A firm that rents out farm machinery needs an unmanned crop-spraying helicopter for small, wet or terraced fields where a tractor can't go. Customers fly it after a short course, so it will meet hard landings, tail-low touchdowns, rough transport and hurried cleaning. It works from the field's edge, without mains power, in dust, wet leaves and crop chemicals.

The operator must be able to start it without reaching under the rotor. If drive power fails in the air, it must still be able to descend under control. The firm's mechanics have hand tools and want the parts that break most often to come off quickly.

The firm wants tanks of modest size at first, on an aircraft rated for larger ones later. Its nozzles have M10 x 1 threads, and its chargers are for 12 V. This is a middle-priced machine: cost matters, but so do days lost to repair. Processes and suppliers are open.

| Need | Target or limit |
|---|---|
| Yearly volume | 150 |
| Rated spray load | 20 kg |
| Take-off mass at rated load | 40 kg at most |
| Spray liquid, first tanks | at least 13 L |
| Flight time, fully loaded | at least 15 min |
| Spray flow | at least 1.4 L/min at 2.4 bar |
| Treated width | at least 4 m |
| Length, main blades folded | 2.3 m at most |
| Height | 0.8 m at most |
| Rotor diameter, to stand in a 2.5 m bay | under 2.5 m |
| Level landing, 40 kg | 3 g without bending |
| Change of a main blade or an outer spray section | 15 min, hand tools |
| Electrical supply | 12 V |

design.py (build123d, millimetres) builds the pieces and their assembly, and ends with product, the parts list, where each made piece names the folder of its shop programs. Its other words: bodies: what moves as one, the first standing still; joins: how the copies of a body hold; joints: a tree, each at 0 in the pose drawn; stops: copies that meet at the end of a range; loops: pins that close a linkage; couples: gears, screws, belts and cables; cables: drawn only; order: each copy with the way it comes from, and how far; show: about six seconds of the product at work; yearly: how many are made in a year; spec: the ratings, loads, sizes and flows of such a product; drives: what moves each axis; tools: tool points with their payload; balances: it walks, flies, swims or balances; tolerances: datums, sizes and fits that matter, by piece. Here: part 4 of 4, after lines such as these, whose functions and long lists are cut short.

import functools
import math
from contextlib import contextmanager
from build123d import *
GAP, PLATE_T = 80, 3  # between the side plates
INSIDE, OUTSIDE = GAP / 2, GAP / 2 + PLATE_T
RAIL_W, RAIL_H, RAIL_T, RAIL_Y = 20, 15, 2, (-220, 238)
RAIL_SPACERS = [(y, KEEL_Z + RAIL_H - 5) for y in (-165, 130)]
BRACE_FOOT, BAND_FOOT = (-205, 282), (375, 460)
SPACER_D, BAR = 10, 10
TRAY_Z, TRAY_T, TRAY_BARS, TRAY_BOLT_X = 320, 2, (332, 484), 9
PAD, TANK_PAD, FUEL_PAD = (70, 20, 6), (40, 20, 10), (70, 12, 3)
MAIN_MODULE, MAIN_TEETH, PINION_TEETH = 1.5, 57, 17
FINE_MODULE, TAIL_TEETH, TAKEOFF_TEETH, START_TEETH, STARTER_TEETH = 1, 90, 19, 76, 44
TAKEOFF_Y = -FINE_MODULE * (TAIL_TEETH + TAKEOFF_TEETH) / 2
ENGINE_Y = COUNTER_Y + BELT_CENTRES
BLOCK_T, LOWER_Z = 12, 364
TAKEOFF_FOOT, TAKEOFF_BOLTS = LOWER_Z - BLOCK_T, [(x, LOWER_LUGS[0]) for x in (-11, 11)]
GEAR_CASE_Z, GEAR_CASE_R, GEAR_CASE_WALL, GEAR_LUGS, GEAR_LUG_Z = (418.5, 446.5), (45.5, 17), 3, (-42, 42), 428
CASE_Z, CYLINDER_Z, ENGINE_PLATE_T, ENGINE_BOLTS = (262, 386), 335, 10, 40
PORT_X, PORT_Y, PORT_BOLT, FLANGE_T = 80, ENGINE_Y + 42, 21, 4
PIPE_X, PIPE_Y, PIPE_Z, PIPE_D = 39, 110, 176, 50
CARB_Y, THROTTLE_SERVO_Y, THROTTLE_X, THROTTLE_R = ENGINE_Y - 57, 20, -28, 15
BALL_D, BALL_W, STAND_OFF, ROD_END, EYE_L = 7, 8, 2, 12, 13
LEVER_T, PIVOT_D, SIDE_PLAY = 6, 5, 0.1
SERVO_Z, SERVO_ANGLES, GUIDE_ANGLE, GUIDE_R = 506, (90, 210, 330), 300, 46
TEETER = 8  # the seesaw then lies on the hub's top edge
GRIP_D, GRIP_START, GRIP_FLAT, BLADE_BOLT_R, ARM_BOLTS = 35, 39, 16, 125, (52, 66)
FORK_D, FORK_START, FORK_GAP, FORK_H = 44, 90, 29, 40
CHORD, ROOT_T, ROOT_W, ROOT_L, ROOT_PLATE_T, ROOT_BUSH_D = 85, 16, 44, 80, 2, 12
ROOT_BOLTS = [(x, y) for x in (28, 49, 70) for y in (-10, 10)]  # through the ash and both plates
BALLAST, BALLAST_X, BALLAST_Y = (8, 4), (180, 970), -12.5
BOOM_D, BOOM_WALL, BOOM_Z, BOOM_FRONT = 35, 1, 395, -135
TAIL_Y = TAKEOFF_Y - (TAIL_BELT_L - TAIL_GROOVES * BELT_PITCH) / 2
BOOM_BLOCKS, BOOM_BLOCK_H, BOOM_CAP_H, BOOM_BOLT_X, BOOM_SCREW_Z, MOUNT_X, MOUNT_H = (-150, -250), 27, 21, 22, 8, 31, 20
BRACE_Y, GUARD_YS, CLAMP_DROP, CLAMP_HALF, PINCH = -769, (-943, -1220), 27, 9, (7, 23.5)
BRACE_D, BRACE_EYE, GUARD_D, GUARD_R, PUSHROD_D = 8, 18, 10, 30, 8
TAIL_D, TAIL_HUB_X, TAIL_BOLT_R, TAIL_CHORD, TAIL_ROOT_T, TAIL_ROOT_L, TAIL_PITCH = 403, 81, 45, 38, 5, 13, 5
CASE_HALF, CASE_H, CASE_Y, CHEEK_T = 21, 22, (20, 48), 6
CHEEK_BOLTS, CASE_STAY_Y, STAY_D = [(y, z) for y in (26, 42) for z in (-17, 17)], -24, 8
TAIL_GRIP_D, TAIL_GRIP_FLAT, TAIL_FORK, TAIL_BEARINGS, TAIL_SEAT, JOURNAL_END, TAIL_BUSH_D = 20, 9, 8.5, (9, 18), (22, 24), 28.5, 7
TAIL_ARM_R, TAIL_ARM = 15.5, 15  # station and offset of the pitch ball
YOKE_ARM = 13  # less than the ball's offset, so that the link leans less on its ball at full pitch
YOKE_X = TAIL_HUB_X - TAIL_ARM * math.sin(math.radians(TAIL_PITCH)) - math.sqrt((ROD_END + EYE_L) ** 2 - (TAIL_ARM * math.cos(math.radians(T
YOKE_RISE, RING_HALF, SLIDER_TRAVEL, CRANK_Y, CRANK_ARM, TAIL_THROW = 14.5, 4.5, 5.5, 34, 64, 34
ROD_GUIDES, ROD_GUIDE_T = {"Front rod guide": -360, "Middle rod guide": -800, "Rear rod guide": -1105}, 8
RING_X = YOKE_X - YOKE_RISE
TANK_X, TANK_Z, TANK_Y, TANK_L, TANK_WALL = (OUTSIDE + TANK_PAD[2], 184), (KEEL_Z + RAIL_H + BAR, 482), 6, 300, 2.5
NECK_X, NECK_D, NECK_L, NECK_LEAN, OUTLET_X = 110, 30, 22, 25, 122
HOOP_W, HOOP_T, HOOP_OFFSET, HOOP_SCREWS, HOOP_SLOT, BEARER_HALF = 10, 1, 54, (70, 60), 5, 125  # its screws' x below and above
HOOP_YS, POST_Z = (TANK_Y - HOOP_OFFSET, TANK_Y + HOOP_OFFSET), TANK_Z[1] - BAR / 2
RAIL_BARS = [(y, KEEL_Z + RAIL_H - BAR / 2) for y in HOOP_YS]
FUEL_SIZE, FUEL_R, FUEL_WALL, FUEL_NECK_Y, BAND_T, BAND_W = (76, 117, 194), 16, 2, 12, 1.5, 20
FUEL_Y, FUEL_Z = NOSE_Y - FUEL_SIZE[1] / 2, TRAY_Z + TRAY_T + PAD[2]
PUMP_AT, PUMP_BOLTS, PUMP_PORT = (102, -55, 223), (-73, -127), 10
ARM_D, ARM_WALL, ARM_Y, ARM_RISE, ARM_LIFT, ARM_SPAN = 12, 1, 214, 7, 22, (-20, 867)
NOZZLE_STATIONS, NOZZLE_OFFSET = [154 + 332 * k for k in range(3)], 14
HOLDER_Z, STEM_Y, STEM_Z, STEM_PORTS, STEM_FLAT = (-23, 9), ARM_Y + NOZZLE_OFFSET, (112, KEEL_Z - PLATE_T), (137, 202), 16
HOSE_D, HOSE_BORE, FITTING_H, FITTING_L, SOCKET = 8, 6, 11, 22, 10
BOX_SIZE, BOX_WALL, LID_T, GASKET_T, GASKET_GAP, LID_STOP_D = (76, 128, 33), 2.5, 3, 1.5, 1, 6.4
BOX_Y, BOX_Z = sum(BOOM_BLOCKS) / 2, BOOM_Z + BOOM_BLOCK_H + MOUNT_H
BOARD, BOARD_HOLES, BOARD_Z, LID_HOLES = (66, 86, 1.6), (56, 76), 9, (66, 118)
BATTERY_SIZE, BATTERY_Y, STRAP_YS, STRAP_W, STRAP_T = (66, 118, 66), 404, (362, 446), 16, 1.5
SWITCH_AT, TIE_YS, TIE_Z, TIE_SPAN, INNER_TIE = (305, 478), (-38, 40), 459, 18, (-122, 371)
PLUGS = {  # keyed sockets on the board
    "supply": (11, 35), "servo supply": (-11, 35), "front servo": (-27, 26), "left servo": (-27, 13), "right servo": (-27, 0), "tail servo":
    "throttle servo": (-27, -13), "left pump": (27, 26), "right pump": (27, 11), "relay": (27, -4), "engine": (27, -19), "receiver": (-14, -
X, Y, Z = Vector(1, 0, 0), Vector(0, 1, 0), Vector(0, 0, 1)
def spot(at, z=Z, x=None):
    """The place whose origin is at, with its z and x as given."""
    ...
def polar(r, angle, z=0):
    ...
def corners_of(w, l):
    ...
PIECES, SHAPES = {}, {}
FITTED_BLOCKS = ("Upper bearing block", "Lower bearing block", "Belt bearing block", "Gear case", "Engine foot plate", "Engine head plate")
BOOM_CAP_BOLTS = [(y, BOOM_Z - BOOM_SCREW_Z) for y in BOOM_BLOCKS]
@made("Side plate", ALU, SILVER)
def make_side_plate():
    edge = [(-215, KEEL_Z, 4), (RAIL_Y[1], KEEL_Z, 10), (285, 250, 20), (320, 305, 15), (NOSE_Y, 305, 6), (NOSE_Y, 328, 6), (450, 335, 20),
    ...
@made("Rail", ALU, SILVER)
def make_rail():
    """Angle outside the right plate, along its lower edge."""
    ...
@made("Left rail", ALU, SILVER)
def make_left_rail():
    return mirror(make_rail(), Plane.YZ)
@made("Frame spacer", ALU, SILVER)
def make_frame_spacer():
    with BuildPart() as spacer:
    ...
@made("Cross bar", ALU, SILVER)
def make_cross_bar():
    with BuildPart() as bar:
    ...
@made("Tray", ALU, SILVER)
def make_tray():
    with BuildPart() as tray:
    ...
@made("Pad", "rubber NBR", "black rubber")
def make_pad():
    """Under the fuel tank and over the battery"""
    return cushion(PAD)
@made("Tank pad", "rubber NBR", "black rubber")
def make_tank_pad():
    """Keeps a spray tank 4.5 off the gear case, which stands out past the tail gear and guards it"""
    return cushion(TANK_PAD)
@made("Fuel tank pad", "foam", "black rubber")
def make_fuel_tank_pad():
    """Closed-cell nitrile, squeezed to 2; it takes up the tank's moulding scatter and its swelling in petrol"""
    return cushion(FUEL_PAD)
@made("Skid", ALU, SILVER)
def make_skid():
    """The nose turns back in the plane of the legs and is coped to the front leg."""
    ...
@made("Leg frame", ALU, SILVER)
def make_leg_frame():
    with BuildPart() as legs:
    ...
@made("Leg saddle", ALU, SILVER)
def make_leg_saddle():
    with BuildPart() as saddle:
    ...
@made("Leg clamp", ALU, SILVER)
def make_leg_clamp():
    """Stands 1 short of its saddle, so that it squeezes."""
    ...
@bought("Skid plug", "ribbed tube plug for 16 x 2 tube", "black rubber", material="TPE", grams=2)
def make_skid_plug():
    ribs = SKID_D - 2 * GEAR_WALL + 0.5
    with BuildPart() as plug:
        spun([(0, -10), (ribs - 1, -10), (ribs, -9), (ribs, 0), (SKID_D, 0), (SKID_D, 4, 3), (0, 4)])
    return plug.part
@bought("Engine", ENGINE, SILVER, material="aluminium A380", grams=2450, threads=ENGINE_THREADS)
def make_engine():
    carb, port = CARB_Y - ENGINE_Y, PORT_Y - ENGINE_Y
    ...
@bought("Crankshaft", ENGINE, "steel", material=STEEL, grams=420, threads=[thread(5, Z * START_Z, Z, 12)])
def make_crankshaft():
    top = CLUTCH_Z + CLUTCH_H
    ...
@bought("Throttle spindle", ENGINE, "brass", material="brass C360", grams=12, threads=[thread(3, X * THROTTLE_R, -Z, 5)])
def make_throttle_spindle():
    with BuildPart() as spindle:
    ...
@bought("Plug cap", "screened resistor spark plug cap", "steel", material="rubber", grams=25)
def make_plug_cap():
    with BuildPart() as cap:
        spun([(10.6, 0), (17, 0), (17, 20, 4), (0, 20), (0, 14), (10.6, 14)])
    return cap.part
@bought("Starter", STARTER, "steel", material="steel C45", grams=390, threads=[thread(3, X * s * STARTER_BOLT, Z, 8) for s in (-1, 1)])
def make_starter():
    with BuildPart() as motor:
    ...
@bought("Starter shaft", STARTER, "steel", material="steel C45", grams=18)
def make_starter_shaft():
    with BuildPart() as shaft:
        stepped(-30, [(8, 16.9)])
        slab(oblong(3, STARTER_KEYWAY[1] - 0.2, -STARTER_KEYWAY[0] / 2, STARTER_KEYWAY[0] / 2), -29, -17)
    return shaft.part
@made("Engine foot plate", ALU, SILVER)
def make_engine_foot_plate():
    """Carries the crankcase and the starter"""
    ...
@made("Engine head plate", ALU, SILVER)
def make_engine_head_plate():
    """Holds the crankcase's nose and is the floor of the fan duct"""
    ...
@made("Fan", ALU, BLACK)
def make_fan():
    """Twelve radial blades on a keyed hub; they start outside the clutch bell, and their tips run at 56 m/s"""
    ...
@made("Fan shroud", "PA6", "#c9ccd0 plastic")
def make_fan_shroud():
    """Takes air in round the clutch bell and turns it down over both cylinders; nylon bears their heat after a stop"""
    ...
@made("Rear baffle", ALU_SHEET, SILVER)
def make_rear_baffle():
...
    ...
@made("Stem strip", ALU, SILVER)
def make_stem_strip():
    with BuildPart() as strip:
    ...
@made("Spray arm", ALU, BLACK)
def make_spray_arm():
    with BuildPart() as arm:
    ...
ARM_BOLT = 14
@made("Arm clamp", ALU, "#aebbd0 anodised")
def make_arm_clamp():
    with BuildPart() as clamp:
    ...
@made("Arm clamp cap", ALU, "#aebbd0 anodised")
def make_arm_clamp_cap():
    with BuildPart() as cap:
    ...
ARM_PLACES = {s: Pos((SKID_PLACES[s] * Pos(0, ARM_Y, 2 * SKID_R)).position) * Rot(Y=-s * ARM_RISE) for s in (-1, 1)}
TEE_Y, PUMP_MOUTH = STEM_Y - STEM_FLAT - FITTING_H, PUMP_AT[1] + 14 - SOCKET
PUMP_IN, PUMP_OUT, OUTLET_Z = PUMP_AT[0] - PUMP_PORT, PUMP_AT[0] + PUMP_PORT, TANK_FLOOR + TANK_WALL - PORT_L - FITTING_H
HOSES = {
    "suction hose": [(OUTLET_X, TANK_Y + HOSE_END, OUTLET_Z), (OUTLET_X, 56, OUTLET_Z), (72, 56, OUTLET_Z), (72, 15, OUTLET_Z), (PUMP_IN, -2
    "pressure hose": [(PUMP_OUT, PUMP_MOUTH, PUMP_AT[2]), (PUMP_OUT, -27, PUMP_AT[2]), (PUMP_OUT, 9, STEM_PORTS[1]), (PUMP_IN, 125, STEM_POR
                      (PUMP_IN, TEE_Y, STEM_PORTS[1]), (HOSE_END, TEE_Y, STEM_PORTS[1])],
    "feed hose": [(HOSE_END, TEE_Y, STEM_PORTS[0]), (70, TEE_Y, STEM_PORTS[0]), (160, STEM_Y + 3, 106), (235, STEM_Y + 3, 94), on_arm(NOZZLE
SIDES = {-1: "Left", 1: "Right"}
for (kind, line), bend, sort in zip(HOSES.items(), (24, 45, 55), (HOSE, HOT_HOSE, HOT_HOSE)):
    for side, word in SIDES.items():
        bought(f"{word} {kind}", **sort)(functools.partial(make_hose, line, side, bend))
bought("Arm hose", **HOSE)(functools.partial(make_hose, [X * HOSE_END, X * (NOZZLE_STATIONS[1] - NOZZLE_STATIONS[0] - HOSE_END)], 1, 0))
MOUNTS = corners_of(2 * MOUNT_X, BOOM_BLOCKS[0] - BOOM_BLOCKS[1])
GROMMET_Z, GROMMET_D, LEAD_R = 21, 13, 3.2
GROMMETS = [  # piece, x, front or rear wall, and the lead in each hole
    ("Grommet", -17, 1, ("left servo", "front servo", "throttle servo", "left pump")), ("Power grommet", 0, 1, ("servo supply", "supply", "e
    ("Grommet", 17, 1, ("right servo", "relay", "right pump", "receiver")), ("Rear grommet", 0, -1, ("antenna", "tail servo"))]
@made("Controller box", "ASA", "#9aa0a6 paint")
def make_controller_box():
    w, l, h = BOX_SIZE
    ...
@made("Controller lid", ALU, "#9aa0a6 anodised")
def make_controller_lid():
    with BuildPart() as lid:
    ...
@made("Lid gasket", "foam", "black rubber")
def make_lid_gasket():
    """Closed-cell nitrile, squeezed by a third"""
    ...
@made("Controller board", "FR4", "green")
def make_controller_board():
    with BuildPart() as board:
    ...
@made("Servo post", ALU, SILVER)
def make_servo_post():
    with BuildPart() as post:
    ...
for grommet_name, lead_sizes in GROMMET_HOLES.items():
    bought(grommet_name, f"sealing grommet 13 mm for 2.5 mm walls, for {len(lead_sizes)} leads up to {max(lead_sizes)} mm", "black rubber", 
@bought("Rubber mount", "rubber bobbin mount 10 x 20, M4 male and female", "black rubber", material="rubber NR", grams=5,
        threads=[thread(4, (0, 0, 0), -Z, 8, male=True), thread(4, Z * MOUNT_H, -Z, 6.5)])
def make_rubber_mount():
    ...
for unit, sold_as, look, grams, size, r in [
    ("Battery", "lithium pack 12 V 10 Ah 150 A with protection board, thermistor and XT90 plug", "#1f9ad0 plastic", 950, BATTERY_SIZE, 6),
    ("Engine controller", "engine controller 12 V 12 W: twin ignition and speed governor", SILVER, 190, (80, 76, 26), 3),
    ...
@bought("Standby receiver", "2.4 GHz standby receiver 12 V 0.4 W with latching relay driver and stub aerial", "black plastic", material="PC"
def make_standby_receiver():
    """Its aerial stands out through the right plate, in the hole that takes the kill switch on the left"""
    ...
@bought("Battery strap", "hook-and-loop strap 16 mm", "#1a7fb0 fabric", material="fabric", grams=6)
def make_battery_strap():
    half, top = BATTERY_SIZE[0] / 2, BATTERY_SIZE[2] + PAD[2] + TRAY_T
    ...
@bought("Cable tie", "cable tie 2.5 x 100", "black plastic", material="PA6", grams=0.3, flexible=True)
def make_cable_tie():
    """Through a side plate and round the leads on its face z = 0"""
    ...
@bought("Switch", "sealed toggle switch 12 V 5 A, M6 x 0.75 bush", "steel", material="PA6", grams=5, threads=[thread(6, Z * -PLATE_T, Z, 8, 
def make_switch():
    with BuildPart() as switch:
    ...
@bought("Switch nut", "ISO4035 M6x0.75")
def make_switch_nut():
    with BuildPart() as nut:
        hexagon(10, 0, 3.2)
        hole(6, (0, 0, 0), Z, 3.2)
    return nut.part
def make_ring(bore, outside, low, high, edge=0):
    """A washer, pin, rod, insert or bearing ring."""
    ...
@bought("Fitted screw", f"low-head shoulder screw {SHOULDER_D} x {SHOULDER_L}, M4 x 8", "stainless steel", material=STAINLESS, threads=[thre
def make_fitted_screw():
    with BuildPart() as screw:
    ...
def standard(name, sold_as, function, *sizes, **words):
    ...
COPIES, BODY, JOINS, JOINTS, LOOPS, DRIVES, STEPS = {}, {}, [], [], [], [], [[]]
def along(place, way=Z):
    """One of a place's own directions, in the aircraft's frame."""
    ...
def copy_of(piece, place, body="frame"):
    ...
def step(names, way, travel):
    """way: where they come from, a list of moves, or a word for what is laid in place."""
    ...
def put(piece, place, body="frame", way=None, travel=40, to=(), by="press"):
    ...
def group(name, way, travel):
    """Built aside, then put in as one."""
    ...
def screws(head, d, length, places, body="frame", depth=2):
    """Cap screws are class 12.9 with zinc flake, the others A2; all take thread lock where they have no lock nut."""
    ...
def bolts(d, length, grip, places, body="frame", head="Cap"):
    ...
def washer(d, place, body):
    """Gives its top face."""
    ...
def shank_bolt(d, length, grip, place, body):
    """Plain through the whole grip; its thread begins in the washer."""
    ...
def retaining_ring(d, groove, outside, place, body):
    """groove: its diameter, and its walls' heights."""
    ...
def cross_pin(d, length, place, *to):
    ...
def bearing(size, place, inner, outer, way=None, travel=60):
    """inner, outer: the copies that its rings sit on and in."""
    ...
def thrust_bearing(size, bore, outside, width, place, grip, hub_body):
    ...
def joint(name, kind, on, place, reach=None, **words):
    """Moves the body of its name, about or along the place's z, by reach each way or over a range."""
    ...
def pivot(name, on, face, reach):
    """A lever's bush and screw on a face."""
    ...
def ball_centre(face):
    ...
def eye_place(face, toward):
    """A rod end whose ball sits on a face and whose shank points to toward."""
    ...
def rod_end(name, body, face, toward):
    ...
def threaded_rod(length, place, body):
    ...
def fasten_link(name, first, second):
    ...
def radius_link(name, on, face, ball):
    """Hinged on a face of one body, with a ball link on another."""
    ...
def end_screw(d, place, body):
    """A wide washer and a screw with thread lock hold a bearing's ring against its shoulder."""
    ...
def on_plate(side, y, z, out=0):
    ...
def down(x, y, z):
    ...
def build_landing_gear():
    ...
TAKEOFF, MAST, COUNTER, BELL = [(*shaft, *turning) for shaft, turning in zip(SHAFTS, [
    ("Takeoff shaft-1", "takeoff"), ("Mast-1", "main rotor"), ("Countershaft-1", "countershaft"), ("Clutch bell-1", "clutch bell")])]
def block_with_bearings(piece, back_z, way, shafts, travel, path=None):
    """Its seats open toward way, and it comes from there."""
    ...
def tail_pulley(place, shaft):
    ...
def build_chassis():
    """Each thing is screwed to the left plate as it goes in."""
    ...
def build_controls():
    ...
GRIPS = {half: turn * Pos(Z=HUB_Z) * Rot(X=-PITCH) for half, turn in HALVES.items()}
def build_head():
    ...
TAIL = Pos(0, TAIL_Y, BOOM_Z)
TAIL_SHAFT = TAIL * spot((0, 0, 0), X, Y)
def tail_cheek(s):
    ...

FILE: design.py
def build_tail_unit():
    put("Tail block", TAIL, to="Tail boom-1", by="glue")
    tail_cheek(1)
    with group("tail shaft", -X, 80):
        tail_pulley(TAIL_SHAFT, put("Tail shaft", TAIL_SHAFT, "tail rotor"))
    put("Bellcrank bracket", TAIL, way=X)
    screws("Cap", 3, 30, [TAIL * spot((BRACKET_X[1], y, z), X) for y, z in CHEEK_BOLTS[::2]])
    joint("tail rotor", "hinge", "frame", TAIL_SHAFT)
    slider, ring_place = TAIL_SHAFT * Pos(Z=RING_X), TAIL * spot(X * RING_X, X, Y)
    with group("tail slider", X, 60):  # the sleeve goes in while an anvil can still back the first bearing's inner ring
        ring = put("Pitch ring", ring_place, "pitch ring")
        bearing("6700", slider * Pos(Z=-RING_HALF), ("Pitch sleeve-1", "tail slider"), (ring, "pitch ring"), -X)
        sleeve = put("Pitch sleeve", slider, "tail slider", -X)
        bearing("6700", slider * Pos(Z=RING_HALF - 4), (sleeve, "tail slider"), (ring, "pitch ring"), X)
        put("Pitch yoke", TAIL_SHAFT * Pos(Z=YOKE_X), "tail slider", to=sleeve, by="glue")
        retaining_ring(10, SLEEVE_GROOVE, 12.5, slider * Pos(Z=SLEEVE_GROOVE[1]), "tail slider")
        put("Ring ball", TAIL * down(RING_X, 0, CRANK_Z), "pitch ring")
        screws("Button", 3, 14, [TAIL * down(RING_X, 0, CRANK_Z - BALL_W / 2)], "pitch ring")
    joint("tail slider", "slide", "tail rotor", slider, SLIDER_TRAVEL)  # -16 to +26 degrees of blade pitch
    joint("pitch ring", "hinge", "tail slider", slider)
    put("Bellcrank", TAIL * Pos(RING_X, CRANK_Y, CRANK_Z), "bellcrank", -Z)
    pivot("bellcrank", "frame", TAIL * down(RING_X, CRANK_Y, -CASE_H), 9.5)
    LOOPS.append({"between": ["bellcrank", "pitch ring"], "at": list((TAIL * Pos(RING_X, 0, CRANK_Z)).position), "axis": list(Z)})
    centre = TAIL_SHAFT * Pos(Z=TAIL_HUB_X)
    hub = put("Tail hub", centre * spot((0, 0, 0), X, Z), "tail rotor", X)
    cross_pin(3, 14, centre * Rot(Z=90), hub, "Tail shaft-1")
    grips = []
    for half, angle in (("A", 0), ("B", 180)):  # both are pressed on while a pin can still back the hub's other journal
        body, place = f"tail grip {half}", centre * Rot(Z=angle) * Rot(X=-TAIL_PITCH)
        with group(body, along(place, X), 30):
            grip = put("Tail grip", place, body)
            for x, side in zip(TAIL_BEARINGS, (-X, X)):
                bearing("MR126", place * spot(X * x, X), (hub, "tail rotor"), (grip, body), along(place, side))
        grips.append((half, angle, body, place, grip))
    for half, angle, body, place, grip in grips:
        station = lambda x: place * spot(X * x, X)
        put("Tail thrust seat", station(TAIL_SEAT[0]), body)
        thrust_bearing("F6-12M", 6, 12, 4.5, station(TAIL_SEAT[1]), grip, "tail rotor")
        screws("Cap", 4, 8, [washer(4, station(JOURNAL_END), "tail rotor")], "tail rotor")
        joint(body, "hinge", "tail rotor", station(TAIL_ARM_R), 22)
        put("Ball spacer", place * spot((TAIL_ARM_R, TAIL_GRIP_FLAT, 0), Y), body)
        radius_link(f"tail link {half}", "tail slider", TAIL_SHAFT * Rot(Z=angle) * spot((TAIL_ARM_R - LEVER_T / 2 - SIDE_PLAY, YOKE_ARM, YOKE_X), X),
                    (body, place * spot((TAIL_ARM_R, TAIL_ARM - BALL_W / 2, 0), Y), 14))
        root = place * Pos(X=TAIL_BOLT_R)
        with group(f"tail blade {half}", along(place, X), 40):
            put("Tail root bush", root * Pos(Z=-TAIL_BUSH_L / 2), body, to=put("Tail blade", root * Rot(X=180), body), by="glue")
        shank_bolt(4, 25, 2 * TAIL_FORK, root * Pos(Z=TAIL_FORK), body)


PUSHROD_LINKS = (("tail servo", spot(PUSHROD_ENDS[0] + X * BALL_W / 2, -X), 12), ("bellcrank", spot(PUSHROD_ENDS[1] + Z * BALL_W / 2, -Z), 14))


def build_boom():
    boom = put("Tail boom", Pos(Z=BOOM_Z))
    rings = [("Boom clamp", BRACE_Y), ("Boom clamp", GUARD_YS[0]), ("Rear boom clamp", GUARD_YS[1]), *ROD_GUIDES.items()]
    for piece, y in sorted(rings, key=lambda ring: -ring[1]):
        put(piece, spot((0, y, BOOM_Z), -Y, X), travel=y - TAIL_Y, to=boom, by="clamp")
        if piece in ROD_GUIDES:
            bolts(3, 20, 2 * PINCH[0], [spot((PINCH[0], y, BOOM_Z + PINCH[1]), X)])
        else:
            screws("Cap", 3, 14, [spot((PINCH[0], y, BOOM_Z + PINCH[1]), X)])
    bolt_z = BOOM_Z - CLAMP_DROP
    put("Guard socket", spot((0, GUARD_YS[1], bolt_z), -Y, X), way=-Z)
    put("Tail guard", Pos(), way=-Z)
    bolts(4, 25, 2 * CLAMP_HALF, [spot((-CLAMP_HALF, GUARD_YS[0], bolt_z), -X)])
    bolts(4, 35, 26, [spot((-13, GUARD_YS[1], bolt_z), -X)])
    front, rear = PUSHROD_ENDS
    aft = (rear - front).normalized()
    put("Tail pushrod", spot(front + aft * ROD_END, aft), "tail pushrod", -aft, PUSHROD_L)
    for (body, face, _), ball, other, way in zip(PUSHROD_LINKS, PUSHROD_ENDS, PUSHROD_ENDS[::-1], (-aft, aft)):
        threaded_rod(12, spot(ball - way * 6, way), "tail pushrod")
        rod_end("tail pushrod", body, face, other)


def build_tail():
    with group("tail boom", -Y, 140):
        build_boom()
    for y in BOOM_BLOCKS:  # tightened once the boom is drawn aft against the belt
        put("Boom block cap", spot((0, y, BOOM_Z), -Y, X), way=-Z, travel=30, to="Tail boom-1", by="clamp")
        screws("Cap", 4, 30, [down(s * BOOM_BOLT_X, y, BOOM_Z - BOOM_CAP_H) for s in (-1, 1)])
    with group("tail unit", -Y, 50):
        build_tail_unit()
    screws("Button", 4, 6, [TAIL * Pos(0, CASE_PIN_Y, CASE_H)])
    put("Tail belt", Pos(Z=BOOM_Z), way="threaded")  # through the boom and over both free shaft ends
    tail_cheek(-1)
    block_with_bearings("Takeoff bracket", LOWER_Z, -Z, [TAKEOFF], 0, [[0, 0, -25], [0, -200, 0]])
    screws("Cap", 4, 20, [down(x, y, TAKEOFF_FOOT) for x, y in TAKEOFF_BOLTS])
    end_screw(4, down(0, TAKEOFF_Y, TAKEOFF_FOOT), "takeoff")
    for s in SIDES:
        screws("Button", 4, 12, [on_plate(s, y, z) for y, z in BOOM_CAP_BOLTS])
    put("Frame spacer", spot((0, *BRACE_FOOT), X), way=-Y)
    for s, word in SIDES.items():
        faces = [spot((s * (eye.X - BALL_W / 2), eye.Y, eye.Z), X * s) for eye in BRACE_EYES]
        ends = [eye_place(face, ball_centre(other)) for face, other in zip(faces, faces[::-1])]
        with group(f"{word} brace", X * s, 20):
            put("Tail brace", ends[0] * spot(X * BRACE_EYE, X))
            for face, end in zip(faces, ends):
                step([copy_of("Brace end", end), copy_of("Brace ball", face * Pos(Z=BALL_W / 2))], along(end, -X), 15)
        screws("Cap", 4, 20, [faces[0] * Pos(Z=BALL_W)])
    bolts(4, 40, 2 * (CLAMP_HALF + BALL_W), [spot((-CLAMP_HALF - BALL_W, BRACE_Y, BOOM_Z - CLAMP_DROP), -X)])
    fasten_link("tail pushrod", *PUSHROD_LINKS)


def build_exhausts():
    for s, piece in {-1: "Left header", 1: "Header"}.items():
        port = spot((s * PORT_X, PORT_Y, CYLINDER_Z), Y, X)
        with group(f"{SIDES[s]} exhaust", X * s, 60):
            header = put(piece, Pos())
            put("Header flange", port, way=-Y, travel=10, to=header, by="weld")
        screws("Cap", 5, 12, [port * Pos(0, k * PORT_BOLT, FLANGE_T) for k in (-1, 1)])
        mouth = spot((s * PIPE_X, PIPE_Y, PIPE_Z), -Y)
        coupler = put("Pipe coupler", mouth, to=header)
        clip = put("Pipe clip", spot((s * PIPE_X, CLIP_AT[0], PIPE_Z), -Y, X), way=-Z)
        bolts(4, 12, PLATE_T + 2, [on_plate(s, *CLIP_AT)])
        JOINS.append([clip, put("Tuned pipe", mouth, travel=380, to=coupler), "clamp"])


def build_nose():
    tray = put("Tray", Pos(Z=TRAY_Z), way=Y, travel=180)
    screws("Button", 4, 10, [Pos(s * TRAY_BOLT_X, y, TRAY_Z + TRAY_T) for y in TRAY_BARS for s in (-1, 1)])
    for y in (FUEL_Y - 28, FUEL_Y + 28):
        put("Pad", Pos(0, y, TRAY_Z + TRAY_T), to=tray, by="glue")
    for y in (BATTERY_Y - 20, BATTERY_Y + 20):
        put("Pad", down(0, y, TRAY_Z), to=tray, by="glue")
    battery = put("Battery", Pos(0, BATTERY_Y, TRAY_Z - PAD[2] - BATTERY_SIZE[2]), way=-Z)
    for y in STRAP_YS:
        put("Battery strap", Pos(0, y, TRAY_Z - PAD[2] - BATTERY_SIZE[2]), way="tied", to=[battery, tray], by="tie")  # closed by hook and loop
    for s, plate in zip(SIDES, ("Side plate-1", "Side plate-2")):
        put("Fuel tank pad", spot((s * INSIDE, 419, 378), X * -s, (0, -1, 2)), travel=10, to=plate, by="glue")
    put("Frame spacer", spot((0, *BAND_FOOT), X), way=Y)
    tank = put("Fuel tank", Pos(0, FUEL_Y, FUEL_Z), way=Y, travel=130)
    put("Fuel stopper", Pos(0, FUEL_Y + FUEL_NECK_Y, FUEL_Z + FUEL_SIZE[2] + FUEL_NECK[1]), travel=190, to=tank)  # its own screw swells it in the neck
    put("Fuel tank band", Pos(Z=BAND_FOOT[1]), way=Y, travel=140)
    for s in (-1, 1):
        screws("Button", 4, 16, [on_plate(s, *BAND_FOOT, BAND_T)])


BOX = Pos(0, BOX_Y, BOX_Z)
GROMMET_PLACES = [(piece, BOX * spot((x, end * BOX_SIZE[1] / 2, GROMMET_Z), Y * end, Z), leads) for piece, x, end, leads in GROMMETS]

def build_controller():
    insert = standard("Insert M3", "INSERT M3x4", make_ring, 3, 4, -4, 0)
    for x, y in MOUNTS:
        put("Rubber mount", BOX * Pos(x, y, -MOUNT_H), travel=60)
    with group("controller box", Z, 40):
        box = put("Controller box", BOX)
        for holes, top in ((LID_HOLES, BOX_SIZE[2]), (BOARD_HOLES, BOARD_Z)):
            for x, y in corners_of(*holes):
                put(insert, BOX * Pos(x, y, top), to=box)
        for piece, place, _ in GROMMET_PLACES:
            put(piece, place, travel=10, to=box, by="snap")
    screws("Button", 4, 8, [BOX * Pos(x, y, 3) for x, y in MOUNTS], depth=BOX_SIZE[2])
    put("Controller board", BOX * Pos(Z=BOARD_Z))
    screws("Button", 3, 6, [BOX * Pos(x, y, BOARD_Z + BOARD[2]) for x, y in corners_of(*BOARD_HOLES)], depth=BOX_SIZE[2])
    put("Lid gasket", BOX * Pos(Z=BOX_SIZE[2] - GASKET_T))
    lid, top = put("Controller lid", BOX * Pos(Z=BOX_SIZE[2])), BOX * Pos(Z=BOX_SIZE[2] + LID_T)
    screws("Button", 3, 8, [top * Pos(x, y) for x, y in corners_of(*LID_HOLES)])
    put("Receiver", top * Pos(Y=48), to=lid, by="glue")  # both on foam tape
    put("Satellite antenna", top * Pos(Y=-20), to=lid, by="glue")
    for s, plate in zip(SIDES, ("Side plate-1", "Side plate-2")):
        for place in [*(on_plate(s, y, TIE_Z) * Rot(Z=90) for y in TIE_YS), spot((s * INSIDE, *INNER_TIE), X * -s, Y)]:
            put("Cable tie", place, way="tied", to=plate, by="tie")


def build_spray_side(s):
    word, skid, pump, plate = SIDES[s], *(f"{piece}-{1 if s < 0 else 2}" for piece in ("Skid", "Pump", "Side plate"))
    tank_place = Pos(Y=TANK_Y) * Rot(Z=90 - 90 * s)
    for y, z, turn in (*((y, 398, 90) for y in GEAR_LUGS), (THROTTLE_SERVO_Y - 10, CYLINDER_Z, 0)):
        put("Tank pad", on_plate(s, y, z) * Rot(Z=turn), to=plate, by="glue")
    with group(f"{word} tank", X * s, 80):
        tank = put("Spray tank", tank_place)
        put("Tank port", tank_place * down(OUTLET_X, 0, TANK_FLOOR), to=tank, by="weld")
        strainer = put("Strainer elbow", spot((s * OUTLET_X, TANK_Y, OUTLET_Z + FITTING_H), -Z, Y))
        put("Filler neck", tank_place * NECK.location * Pos(Z=NECK_L), to=tank, by="weld")
        put("Tank cap", tank_place * NECK.location * Pos(Z=NECK_L + FILLER_L))
    for k in (-1, 1):
        put("Tank hoop", tank_place * Pos(Y=k * HOOP_OFFSET), way=X * s, travel=180)
    screws("Button", 4, 10, [Pos(s * HOOP_SCREWS[1], y, TANK_Z[1] + HOOP_T) for y in HOOP_YS])
    screws("Button", 4, 12, [washer(4, down(s * HOOP_SCREWS[0], y, TANK_Z[0] - BAR - HOOP_T), "frame") for y in HOOP_YS])
    root = ARM_PLACES[s]
    put("Arm clamp", root * spot((0, 0, 0), -Y, X), way=along(root), to=skid, by="clamp")
    put("Arm clamp cap", root * spot((0, 0, 0), -Y, X), way=along(root, -Z), travel=15, to=skid, by="clamp")
    screws("Cap", 4, 20, [root * down(k * ARM_BOLT, 0, -12.5) for k in (-1, 1)])
    outward, fittings = Rot(Z=90 - 90 * s), []
    with group(f"{word} arm", along(root, X * s), 50):
        put("Spray arm", root * Pos(Z=ARM_LIFT) * outward)
        for station in NOZZLE_STATIONS:
            place = root * Pos(s * station, 0, ARM_LIFT)
            put("Nozzle holder", place, way=along(root, X * s), travel=ARM_SPAN[1] - station + 20)
            screws("Set", 4, 6, [place * spot(Y * -(ARM_D / 2 + 6), -Y)])
            put("Nozzle", place * down(0, NOZZLE_OFFSET, HOLDER_Z[0]))
            fittings.append(put("Hose tee" if station < NOZZLE_STATIONS[-1] else "Hose elbow", place * Pos(0, NOZZLE_OFFSET, HOLDER_Z[1]) * outward * Rot(Z=180)))
        for k, station in enumerate(NOZZLE_STATIONS[:-1]):
            put("Arm hose", root * Pos(s * station, NOZZLE_OFFSET, ARM_LIFT + HOLDER_Z[1] + FITTING_H) * outward, way="threaded", to=fittings[k:k + 2])
    screws("Set", 4, 5, [root * Pos(k * 9, 0, ARM_LIFT + ARM_D / 2 + 5) for k in (-1, 1)])
    for kind, ends in zip(HOSES, ([strainer, pump], [pump, "Hose tee-2"], ["Hose tee-1", fittings[0]])):
        put(f"{word} {kind}", Pos(), way="threaded", to=ends)


def build_main_blade(half):
    place, body = GRIPS[half] * Pos(X=BLADE_BOLT_R), f"grip {half}"
    with group(f"blade {half}", along(place, X), 50):
        wood = put("Main blade", place, body)
        put("Blade nose weight", place * Pos(Y=BALLAST_Y), body, along(place, -Z), to=wood, by="glue")
        put("Groove filler", place, body, "poured", to=wood, by="glue")
        for turn in (0, 180):
            put("Root plate", place * Rot(X=turn) * Pos(Z=ROOT_T / 2 - ROOT_PLATE_T), body, to=wood, by="glue")
        put("Root bush", place * Pos(Z=-ROOT_BUSH_L / 2), body, to=wood, by="glue")
        bolts(4, 25, ROOT_T, [place * Pos(x, y, ROOT_T / 2) for x, y in ROOT_BOLTS], body, "Button")
        for turn in (0, 180):
            put("Drag disc", place * Rot(X=turn) * Pos(Z=ROOT_T / 2), body)
    shank_bolt(8, 55, FORK_H, place * Pos(Z=FORK_H / 2), body)


def build_aircraft():
    build_landing_gear()
    with group("chassis", Z, 60):
        build_chassis()
    for y, z in RAIL_BARS + RAIL_SPACERS:
        if (y, z) in RAIL_SPACERS:
            put("Frame spacer", spot((0, y, z), X), way=-Z)
        for s in SIDES:
            screws("Button", 4, 16, [on_plate(s, y, z, RAIL_T)])
    build_controls(), build_head(), build_tail(), build_exhausts(), build_nose(), build_controller()
    for s in SIDES:
        build_spray_side(s)
    for half in GRIPS:
        build_main_blade(half)


build_aircraft()


def copies(piece):
    shape = SHAPES[piece]()
    return [place * shape for place in COPIES[piece]]


if __name__ == "__main__":
    assembly = Compound(children=[
        *copies("Side plate"),  # Side plate
        *copies("Rail"),  # Rail
        *copies("Left rail"),  # Left rail
        *copies("Frame spacer"),  # Frame spacer
        *copies("Cross bar"),  # Cross bar
        *copies("Tray"),  # Tray
        *copies("Pad"),  # Pad
        *copies("Tank pad"),  # Tank pad
        *copies("Fuel tank pad"),  # Fuel tank pad
        *copies("Skid"),  # Skid
        *copies("Leg frame"),  # Leg frame
        *copies("Leg saddle"),  # Leg saddle
        *copies("Leg clamp"),  # Leg clamp
        *copies("Skid plug"),  # Skid plug
        *copies("Engine"),  # Engine
        *copies("Crankshaft"),  # Crankshaft
        *copies("Throttle spindle"),  # Throttle spindle
        *copies("Plug cap"),  # Plug cap
        *copies("Starter"),  # Starter
        *copies("Starter shaft"),  # Starter shaft
        *copies("Engine foot plate"),  # Engine foot plate
        *copies("Engine head plate"),  # Engine head plate
        *copies("Fan"),  # Fan
        *copies("Fan shroud"),  # Fan shroud
        *copies("Rear baffle"),  # Rear baffle
        *copies("Front baffle"),  # Front baffle
        *copies("Clutch"),  # Clutch
        *copies("Clutch bell"),  # Clutch bell
        *copies("Clutch liner"),  # Clutch liner
        *copies("Starter gear"),  # Starter gear
        *copies("Starter pinion"),  # Starter pinion
        *copies("Header"),  # Header
        *copies("Left header"),  # Left header
        *copies("Header flange"),  # Header flange
        *copies("Tuned pipe"),  # Tuned pipe
        *copies("Pipe coupler"),  # Pipe coupler
        *copies("Pipe clip"),  # Pipe clip
        *copies("Upper bearing block"),  # Upper bearing block
        *copies("Belt bearing block"),  # Belt bearing block
        *copies("Lower bearing block"),  # Lower bearing block
        *copies("Takeoff bracket"),  # Takeoff bracket
        *copies("Engine pulley"),  # Engine pulley
        *copies("Counter pulley"),  # Counter pulley
        *copies("Idler roller"),  # Idler roller
        *copies("Idler stud"),  # Idler stud
        *copies("Main belt"),  # Main belt
        *copies("Countershaft"),  # Countershaft
        *copies("Takeoff shaft"),  # Takeoff shaft
        *copies("Main gear"),  # Main gear
        *copies("Gear case"),  # Gear case
        *copies("Gear case lid"),  # Gear case lid
        *copies("Breather plug"),  # Breather plug
        *copies("Freewheel"),  # Freewheel
        *copies("Freewheel spacer"),  # Freewheel spacer
        *copies("Starter freewheel"),  # Starter freewheel
        *copies("Tail gear"),  # Tail gear
        *copies("Mast"),  # Mast
        *copies("Mast collar"),  # Mast collar
        *copies("End washer"),  # End washer
        *copies("Servo"),  # Servo
        *copies("Servo spline"),  # Servo spline
        *copies("Servo horn"),  # Servo horn
        *copies("Servo nut plate"),  # Servo nut plate
        *copies("Link ball"),  # Link ball
        *copies("Ring ball"),  # Ring ball
        *copies("Link socket"),  # Link socket
        *copies("Pivot bush"),  # Pivot bush
        *copies("Link eye"),  # Link eye
        *copies("Servo carrier"),  # Servo carrier
        *copies("Swash guide"),  # Swash guide
        *copies("Guide roller"),  # Guide roller
        *copies("Swash ball"),  # Swash ball
        *copies("Swash socket"),  # Swash socket
        *copies("Lower swash ring"),  # Lower swash ring
        *copies("Upper swash ring"),  # Upper swash ring
        *copies("Washout base"),  # Washout base
        *copies("Washout arm"),  # Washout arm
        *copies("Rotor hub"),  # Rotor hub
        *copies("Damper"),  # Damper
        *copies("Spindle"),  # Spindle
        *copies("Spindle shim"),  # Spindle shim
        *copies("Thrust seat"),  # Thrust seat
        *copies("Blade grip"),  # Blade grip
        *copies("Drag disc"),  # Drag disc
        *copies("Pitch arm"),  # Pitch arm
        *copies("Mixing lever"),  # Mixing lever
        *copies("Seesaw"),  # Seesaw
        *copies("Stabiliser bar"),  # Stabiliser bar
        *copies("Bar arm"),  # Bar arm
        *copies("Main blade"),  # Main blade
        *copies("Blade nose weight"),  # Blade nose weight
        *copies("Groove filler"),  # Groove filler
        *copies("Root plate"),  # Root plate
        *copies("Root bush"),  # Root bush
        *copies("Paddle"),  # Paddle
        *copies("Tail boom"),  # Tail boom
        *copies("Boom block"),  # Boom block
        *copies("Boom block cap"),  # Boom block cap
        *copies("Boom clamp"),  # Boom clamp
        *copies("Rear boom clamp"),  # Rear boom clamp
        *copies("Guard socket"),  # Guard socket
        *copies("Tail guard"),  # Tail guard
        *copies("Tail brace"),  # Tail brace
        *copies("Brace end"),  # Brace end
        *copies("Brace ball"),  # Brace ball
        *copies("Tail belt"),  # Tail belt
        *copies("Tail pulley"),  # Tail pulley
        *copies("Pulley flange"),  # Pulley flange
        *copies("Tail block"),  # Tail block
        *copies("Tail cheek"),  # Tail cheek
        *copies("Tail stay"),  # Tail stay
        *copies("Bellcrank bracket"),  # Bellcrank bracket
        *copies("Bellcrank"),  # Bellcrank
        *copies("Tail pushrod"),  # Tail pushrod
        *copies("Front rod guide"),  # Front rod guide
        *copies("Middle rod guide"),  # Middle rod guide
        *copies("Rear rod guide"),  # Rear rod guide
        *copies("Tail shaft"),  # Tail shaft
        *copies("Tail hub"),  # Tail hub
        *copies("Tail grip"),  # Tail grip
        *copies("Tail thrust seat"),  # Tail thrust seat
        *copies("Ball spacer"),  # Ball spacer
        *copies("Tail blade"),  # Tail blade
        *copies("Tail root bush"),  # Tail root bush
        *copies("Pitch sleeve"),  # Pitch sleeve
        *copies("Pitch yoke"),  # Pitch yoke
        *copies("Pitch ring"),  # Pitch ring
        *copies("Spray tank"),  # Spray tank
        *copies("Filler neck"),  # Filler neck
        *copies("Tank cap"),  # Tank cap
        *copies("Tank port"),  # Tank port
        *copies("Tank hoop"),  # Tank hoop
        *copies("Tank bearer"),  # Tank bearer
        *copies("Hoop post"),  # Hoop post
        *copies("Fuel tank"),  # Fuel tank
        *copies("Fuel stopper"),  # Fuel stopper
        *copies("Fuel tank band"),  # Fuel tank band
        *copies("Pump"),  # Pump
        *copies("Hose tee"),  # Hose tee
        *copies("Hose elbow"),  # Hose elbow
        *copies("Strainer elbow"),  # Strainer elbow
        *copies("Nozzle"),  # Nozzle
        *copies("Nozzle holder"),  # Nozzle holder
        *copies("Nozzle stem"),  # Nozzle stem
        *copies("Stem strip"),  # Stem strip
        *copies("Spray arm"),  # Spray arm
        *copies("Arm clamp"),  # Arm clamp
        *copies("Arm clamp cap"),  # Arm clamp cap
        *copies("Left suction hose"),  # Left suction hose
        *copies("Right suction hose"),  # Right suction hose
        *copies("Left pressure hose"),  # Left pressure hose
        *copies("Right pressure hose"),  # Right pressure hose
        *copies("Left feed hose"),  # Left feed hose
        *copies("Right feed hose"),  # Right feed hose
        *copies("Arm hose"),  # Arm hose
        *copies("Controller box"),  # Controller box
        *copies("Controller lid"),  # Controller lid
        *copies("Lid gasket"),  # Lid gasket
        *copies("Controller board"),  # Controller board
        *copies("Servo post"),  # Servo post
        *copies("Grommet"),  # Grommet
        *copies("Power grommet"),  # Power grommet
        *copies("Rear grommet"),  # Rear grommet
        *copies("Rubber mount"),  # Rubber mount
        *copies("Battery"),  # Battery
        *copies("Engine controller"),  # Engine controller
        *copies("Regulator"),  # Regulator
        *copies("Relay"),  # Relay
        *copies("Main relay"),  # Main relay
        *copies("Standby receiver"),  # Standby receiver
        *copies("Fuse box"),  # Fuse box
        *copies("Receiver"),  # Receiver
        *copies("Satellite antenna"),  # Satellite antenna
        *copies("Battery strap"),  # Battery strap
        *copies("Cable tie"),  # Cable tie
        *copies("Switch"),  # Switch
        *copies("Switch nut"),  # Switch nut
        *copies("Fitted screw"),  # Fitted screw
        *copies("Cap screw M4x30"),  # Cap screw M4x30
        *copies("Lock nut M4"),  # Lock nut M4
        *copies("Cap screw M4x20"),  # Cap screw M4x20
        *copies("Cap screw M4x12"),  # Cap screw M4x12
        *copies("Button screw M4x10"),  # Button screw M4x10
        *copies("Button screw M4x12"),  # Button screw M4x12
        *copies("Bearing 6002 inner ring"),  # Bearing 6002 inner ring
        *copies("Bearing 6002 outer ring"),  # Bearing 6002 outer ring
        *copies("Bearing 6000 inner ring"),  # Bearing 6000 inner ring
        *copies("Bearing 6000 outer ring"),  # Bearing 6000 outer ring
        *copies("Shaft seal 25x32"),  # Shaft seal 25x32
        *copies("Shaft seal 14x22"),  # Shaft seal 14x22
        *copies("Shaft seal 20x28"),  # Shaft seal 20x28
        *copies("Button screw M3x10"),  # Button screw M3x10
        *copies("Key 5x5x32"),  # Key 5x5x32
        *copies("Roll pin 4x32"),  # Roll pin 4x32
        *copies("Set screw M4x5"),  # Set screw M4x5
        *copies("Key 5x3x14"),  # Key 5x3x14
        *copies("Key 2x2x12"),  # Key 2x2x12
        *copies("Bearing 608 inner ring"),  # Bearing 608 inner ring
        *copies("Bearing 608 outer ring"),  # Bearing 608 outer ring
        *copies("Roll pin 3x16"),  # Roll pin 3x16
        *copies("Wide washer M4"),  # Wide washer M4
        *copies("Wide washer M5"),  # Wide washer M5
        *copies("Button screw M5x10"),  # Button screw M5x10
        *copies("Cap screw M6x16"),  # Cap screw M6x16
        *copies("Button screw M5x20"),  # Button screw M5x20
        *copies("Button screw M5x16"),  # Button screw M5x16
        *copies("Button screw M3x16"),  # Button screw M3x16
        *copies("Bearing 6801 inner ring"),  # Bearing 6801 inner ring
        *copies("Bearing 6801 outer ring"),  # Bearing 6801 outer ring
        *copies("Set screw M3x4"),  # Set screw M3x4
        *copies("Bearing 688 inner ring"),  # Bearing 688 inner ring
        *copies("Bearing 688 outer ring"),  # Bearing 688 outer ring
        *copies("Roll pin 4x24"),  # Roll pin 4x24
        *copies("Button screw M3x8"),  # Button screw M3x8
        *copies("Lock nut M3"),  # Lock nut M3
        *copies("Cap screw M3x35"),  # Cap screw M3x35
        *copies("Cap screw M6x12"),  # Cap screw M6x12
        *copies("Button screw M4x20"),  # Button screw M4x20
        *copies("Button screw M3x6"),  # Button screw M3x6
        *copies("Cap screw M3x10"),  # Cap screw M3x10
        *copies("Threaded rod M3x109"),  # Threaded rod M3x109
        *copies("Button screw M3x12"),  # Button screw M3x12
        *copies("Button screw M4x16"),  # Button screw M4x16
        *copies("Cap screw M3x8"),  # Cap screw M3x8
        *copies("Pin 4x32"),  # Pin 4x32
        *copies("Bearing 6806 inner ring"),  # Bearing 6806 inner ring
        *copies("Bearing 6806 outer ring"),  # Bearing 6806 outer ring
        *copies("Wide washer M3"),  # Wide washer M3
        *copies("Retaining ring 30"),  # Retaining ring 30
        *copies("Threaded rod M3x21"),  # Threaded rod M3x21
        *copies("Threaded rod M3x12"),  # Threaded rod M3x12
        *copies("Button screw M3x14"),  # Button screw M3x14
        *copies("Pin 3x36"),  # Pin 3x36
        *copies("Bearing 6001 inner ring"),  # Bearing 6001 inner ring
        *copies("Bearing 6001 outer ring"),  # Bearing 6001 outer ring
        *copies("Thrust bearing 51101 housing race"),  # Thrust bearing 51101 housing race
        *copies("Thrust bearing 51101 shaft race"),  # Thrust bearing 51101 shaft race
        *copies("Cap screw M3x12"),  # Cap screw M3x12
        *copies("Bearing 684 inner ring"),  # Bearing 684 inner ring
        *copies("Bearing 684 outer ring"),  # Bearing 684 outer ring
        *copies("Set screw M3x3"),  # Set screw M3x3
        *copies("Insert M4"),  # Insert M4
        *copies("Shank bolt M5x35"),  # Shank bolt M5x35
        *copies("Washer M5"),  # Washer M5
        *copies("Lock nut M5"),  # Lock nut M5
        *copies("Threaded rod M3x78"),  # Threaded rod M3x78
        *copies("Threaded rod M3x69"),  # Threaded rod M3x69
        *copies("Cap screw M3x20"),  # Cap screw M3x20
        *copies("Cap screw M3x14"),  # Cap screw M3x14
        *copies("Cap screw M4x25"),  # Cap screw M4x25
        *copies("Cap screw M4x35"),  # Cap screw M4x35

        *copies("Cap screw M3x30"),  # Cap screw M3x30
        *copies("Bearing 6700 inner ring"),  # Bearing 6700 inner ring
        *copies("Bearing 6700 outer ring"),  # Bearing 6700 outer ring
        *copies("Retaining ring 10"),  # Retaining ring 10
        *copies("Roll pin 3x14"),  # Roll pin 3x14
        *copies("Bearing MR126 inner ring"),  # Bearing MR126 inner ring
        *copies("Bearing MR126 outer ring"),  # Bearing MR126 outer ring
        *copies("Thrust bearing F6-12M housing race"),  # Thrust bearing F6-12M housing race
        *copies("Thrust bearing F6-12M shaft race"),  # Thrust bearing F6-12M shaft race
        *copies("Washer M4"),  # Washer M4
        *copies("Cap screw M4x8"),  # Cap screw M4x8
        *copies("Shank bolt M4x25"),  # Shank bolt M4x25
        *copies("Button screw M4x6"),  # Button screw M4x6
        *copies("Cap screw M4x40"),  # Cap screw M4x40
        *copies("Cap screw M5x12"),  # Cap screw M5x12
        *copies("Insert M3"),  # Insert M3
        *copies("Button screw M4x8"),  # Button screw M4x8
        *copies("Set screw M4x6"),  # Set screw M4x6
        *copies("Button screw M4x25"),  # Button screw M4x25
        *copies("Shank bolt M8x55"),  # Shank bolt M8x55
        *copies("Washer M8"),  # Washer M8
        *copies("Lock nut M8"),  # Lock nut M8
    ])


def cable(d, points, finish="black rubber"):
    points = [Vector(p) for p in points]
    legs = [(b - a).normalized() for a, b in zip(points, points[1:])]
    lengths = [(b - a).length for a, b in zip(points, points[1:])]
    ways = [legs[0], *((a * la + b * lb).normalized() for a, b, la, lb in zip(legs, legs[1:], lengths, lengths[1:])), legs[-1]]
    return {"d": d, "finish": finish, "through": [["frame", list(p), list(w)] for p, w in zip(points, ways)]}


def to_board(plug):
    """The way in through the lead's own hole in a grommet to its socket on the board."""
    mouth = next(place * Pos(polar(LEAD_R, 360 * leads.index(plug) / len(leads))) for _, place, leads in GROMMET_PLACES if plug in leads)
    socket = Vector(PLUGS[plug][0], BOX_Y + PLUGS[plug][1], BOX_Z + BOARD_Z + BOARD[2])
    return [*((mouth * Pos(Z=z)).position for z in (12, 2, -5, -9)), socket + (0, 3, 12), socket]


RUN_X, RUN_Z = OUTSIDE + 3, (454.5, 459.5)


def along_plate(side, z):
    """Out through a window, aft behind a tank and in again."""
    return [(side * 33, 250, z), *((side * RUN_X, y, z) for y in (205, 150, *TIE_YS[::-1], -62)), (side * 26, -98, z)]


def pump_lead(side):
    return [(side * PUMP_AT[0], PUMP_AT[1] - 88, PUMP_AT[2]), (side * 96, -160, 232), (side * 60, -160, 276), (side * 30, -140, 282), (side * 37, -125, 335), (side * 37, -125, 383), (side * 26, -108, 420)]


# Rails: battery 12 V, 150 A. Slow fuse 80 A > starter relay, 120 A > starter, 42 A and 84 A at breakaway. Fuse 25 A > latching main relay, worked by the standby receiver on the same fuse > regulator and controller.
# 12 V through the controller, each branch with its own fuse and transistor: both pumps (1.5 A each, sensed, fuse 2.5 A), the starter relay's coil (0.15 A, fuse 0.5 A,
# only at idle throttle) and the engine controller (1 A, fuse 2 A, the radio kill).
# 7.4 V, 25 A from the regulator through the controller: five servos (5 A peak on latching 10 A plugs, own position sensors) and the receiver.
# 3.3 V, 0.2 A on the board: processor, inertial sensor, satellite antenna with compass.
# The engine controller fires both plugs and reads the crank's Hall sensor; the kill switch (left) grounds it. Its speed signal is clamped to 3.3 V on the board.
# Silicone leads, 8 mm2 to the starter; each is drawn as one cable with its return, and without its plug
CABLES = [
    cable(9, [(15, 345, 285), (18, 315, 290), (24, 305, 330), (30, 338, 358), (31, 345, 375)]),  # battery to fuses
    cable(9, [(31, 330, 390), (31, 315, 390)]),  # fuses to starter relay
    cable(9, [(20, 300, 375), (14, 292, 358), (6, 273, 340)]),  # relay to starter
    cable(4, [(31, 348, 405), (31, 348, 423)]),  # fuses to main relay
    cable(4, [(33, 337, 440), (33, 330, 440)]),  # main relay to regulator
    cable(2.5, [(22, 336, 398), (14, 326, 420), (14, 318, 470), (27, 308, 478)]),  # fuses to standby receiver
    cable(2.5, [(27, 302, 478), (20, 302, 468), (22, 330, 465), (24, 346, 453)]),  # standby receiver to the main relay's coil
    cable(5, [(33, 280, 436), *along_plate(1, RUN_Z[0]), *to_board("servo supply")]),
    cable(4, [(33, 280, 448), *along_plate(1, RUN_Z[1]), *to_board("supply")], "red rubber"),
    cable(3, [(20, 300, 404), (20, 275, 440), *along_plate(1, RUN_Z[1] + 4), *to_board("relay")]),
    cable(4, [(-27, 282, 440), *along_plate(-1, RUN_Z[0]), *to_board("engine")]),
    cable(3, [(-25, 305, 478), (-16, 308, 472), (-22, 312, 450)]),  # kill switch
    cable(2.5, [(-20, 290, 374), (-24, 270, 364), (-24, 245, 362), (-20, 229, 360)]),  # Hall sensor
    cable(5, [(-27, 315, 374), (-30, 318, 354), (-52, 325, 346), (-105, 325, 360), (-138, 260, 352), (-136, ENGINE_Y + 8, CYLINDER_Z)]),  # left plug
    cable(5, [(-14, 320, 385), (5, 305, 365), (30, 290, 346), (52, 290, 352), (85, 285, 366), (132, 250, 352), (136, ENGINE_Y + 8, CYLINDER_Z)]),  # right plug
    cable(3, [(-44, 18, SERVO_Z), (-55, 0, 503), (-68, -45, 497), (-55, -80, 496), (-20, -98, 492), *to_board("front servo")]),
    cable(3, [(-28, -67, SERVO_Z), (-24, -82, 501), (-8, -100, 482), *to_board("left servo")]),
    cable(3, [(72, 9, SERVO_Z), (82, -8, 503), (70, -50, 496), (22, -92, 492), *to_board("right servo")]),
    cable(3, [(-22, -220, 430), (-20, -255, 430), (-26, -295, 416), (-22, -335, 424), (-8, -338, 450), (0, -305, 460), *to_board("tail servo")]),
    cable(3, [(14, -10, CYLINDER_Z), (5, -50, 326), (-26, -105, 325), (-37, -119, 355), (-37, -119, 383), (-22, -100, 420), *to_board("throttle servo")]),
    cable(3, [*pump_lead(-1), *to_board("left pump")]),
    cable(3, [*pump_lead(1), *to_board("right pump")]),
    cable(3, [(0, -140, 484), (3, -122, 483), (10, -113, 473), *to_board("receiver")]),
    cable(3, [(0, -242, 482), (0, -272, 486), (0, -287, 477), *to_board("antenna")]),
    cable(6, [(0, 445, 543), (0, 435, 559), (0, 395, 560), (0, 345, 522), (0, 285, 500), (-8, 278, 440), (-10, 280, 385), (-30, 262, 374), (-39.5, 225, 368),
              (-42, 195, 368), (-34, 160, 368), (-8, 146, 364), (-4, 144, 353)], "#f2f2e6 plastic"),  # FKM fuel line to the carburettor
    cable(4, [(-4.8, 453.3, 543), (-15, 445, 554), (-46, 410, 521), (-51, 415, 420), (-50, 488, 345), (-48, 470, 312)]),  # fuel tank vent
]

CONTROLS = ("starter", "throttle servo", "main rotor", "front servo", "left servo", "right servo", "tail servo")
FLIGHT = [
    (-720, -20, 0, -15, -15, -15, 0),
    (-720, 30, 80, 25, 25, 25, -10),
    (-720, 15, 240, -10, 14, 14, 0),
    (-720, 15, 400, 0, -14, 14, 33),
    (-720, 15, 560, 0, 14, -14, -31),
    (-720, 0, 720, 0, 0, 0, 0),
]

product = {
    "name": "Unmanned crop-spraying helicopter",
    "yearly": 150,
    "pieces": PIECES,
    "bodies": {body: [name for name in BODY if BODY[name] == body] for body in dict.fromkeys(BODY.values())},
    "joins": JOINS,
    "joints": JOINTS,
    "stops": [
        *({"joint": "seesaw", "at": s * TEETER, "between": ["Seesaw-1", "Rotor hub-1"]} for s in (-1, 1)),
        {"joint": "tail slider", "at": SLIDER_TRAVEL, "between": ["Pitch sleeve-1", "Tail hub-1"]},
        {"joint": "tail slider", "at": -SLIDER_TRAVEL, "between": ["Pitch sleeve-1", "Bearing 688 inner ring-2"]},
    ],
    "loops": LOOPS,
    "couples": [
        {"follows": "countershaft", "drive": "main rotor", "ratio": -MAIN_TEETH / PINION_TEETH, "between": ["Countershaft-1", "Main gear-1"]},
        {"follows": "clutch bell", "drive": "countershaft", "between": ["Engine pulley-1", "Counter pulley-1"], "belt": "Main belt-1"},
        {"follows": "idler", "drive": "countershaft", "between": ["Idler roller-1", "Counter pulley-1"], "belt": "Main belt-1", "crossed": True},
        {"follows": "crank", "drive": "clutch bell", "between": ["Clutch-1", "Clutch liner-1"], "friction": True, "ratio": 1},
        {"follows": "starter gear", "drive": "starter", "ratio": STARTER_TEETH / START_TEETH, "between": ["Starter gear-1", "Starter pinion-1"]},
        {"follows": "takeoff", "drive": "main rotor", "ratio": -TAIL_TEETH / TAKEOFF_TEETH, "between": ["Takeoff shaft-1", "Tail gear-1"]},
        {"follows": "tail rotor", "drive": "takeoff", "between": ["Tail pulley-2", "Tail pulley-1"], "belt": "Tail belt-1", "ratio": -1},
    ],
    "drives": [
        {"joint": "main rotor", "by": ["Engine-1", "Crankshaft-1"], "rated": 32, "peak": 35, "speed": 7702},  # 5.9 N m x 7.01, less fan, losses and tail; a loaded hover takes 30
        {"joint": "starter", "by": ["Starter-1", "Starter shaft-1"], "rated": 2.5, "peak": 5, "speed": 7800},
        *DRIVES,
    ],
    # Each side's bearers and the rotor are rated for 10 kg a side; the tanks fitted hold 7.5 L each, 9 minutes of spraying.
    # Engine, fuel and battery sit in the nose: with full tanks the centre of gravity lies 34 ahead of the mast, which aft cyclic trims.
    "tools": [{"on": f"Spray tank-{k}", "at": [s * sum(TANK_X) / 2, TANK_Y, TANK_FLOOR], "payload_kg": 10} for k, s in ((1, -1), (2, 1))],
    "balances": True,
    "tolerances": {"together": [["Side plate", block] for block in FITTED_BLOCKS]},
    "cables": CABLES,
    "order": STEPS[0],
    "show": [{"move": dict(zip(CONTROLS, row)), "seconds": 1, "steady": k > 1} for k, row in enumerate(FLIGHT)],
    "spec": {
        "grams": 18900,  # 40 kg at take-off, less 20 kg of liquid and 1.1 kg of fuel
        "size": [None, 2030, 660],
        "volts": 12,
        "loads": [{"joint": "main rotor", "newton_metres": 35}, {"in": "Nozzle stem-1", "bar": 2.5}],
        "flows": [{"of": "water", "bar": 2.4, "in": [PUMP_OUT, PUMP_MOUTH, PUMP_AT[2]], "out": [0, STEM_Y, STEM_Z[0] - 10], "bore": 4}],
    },
}
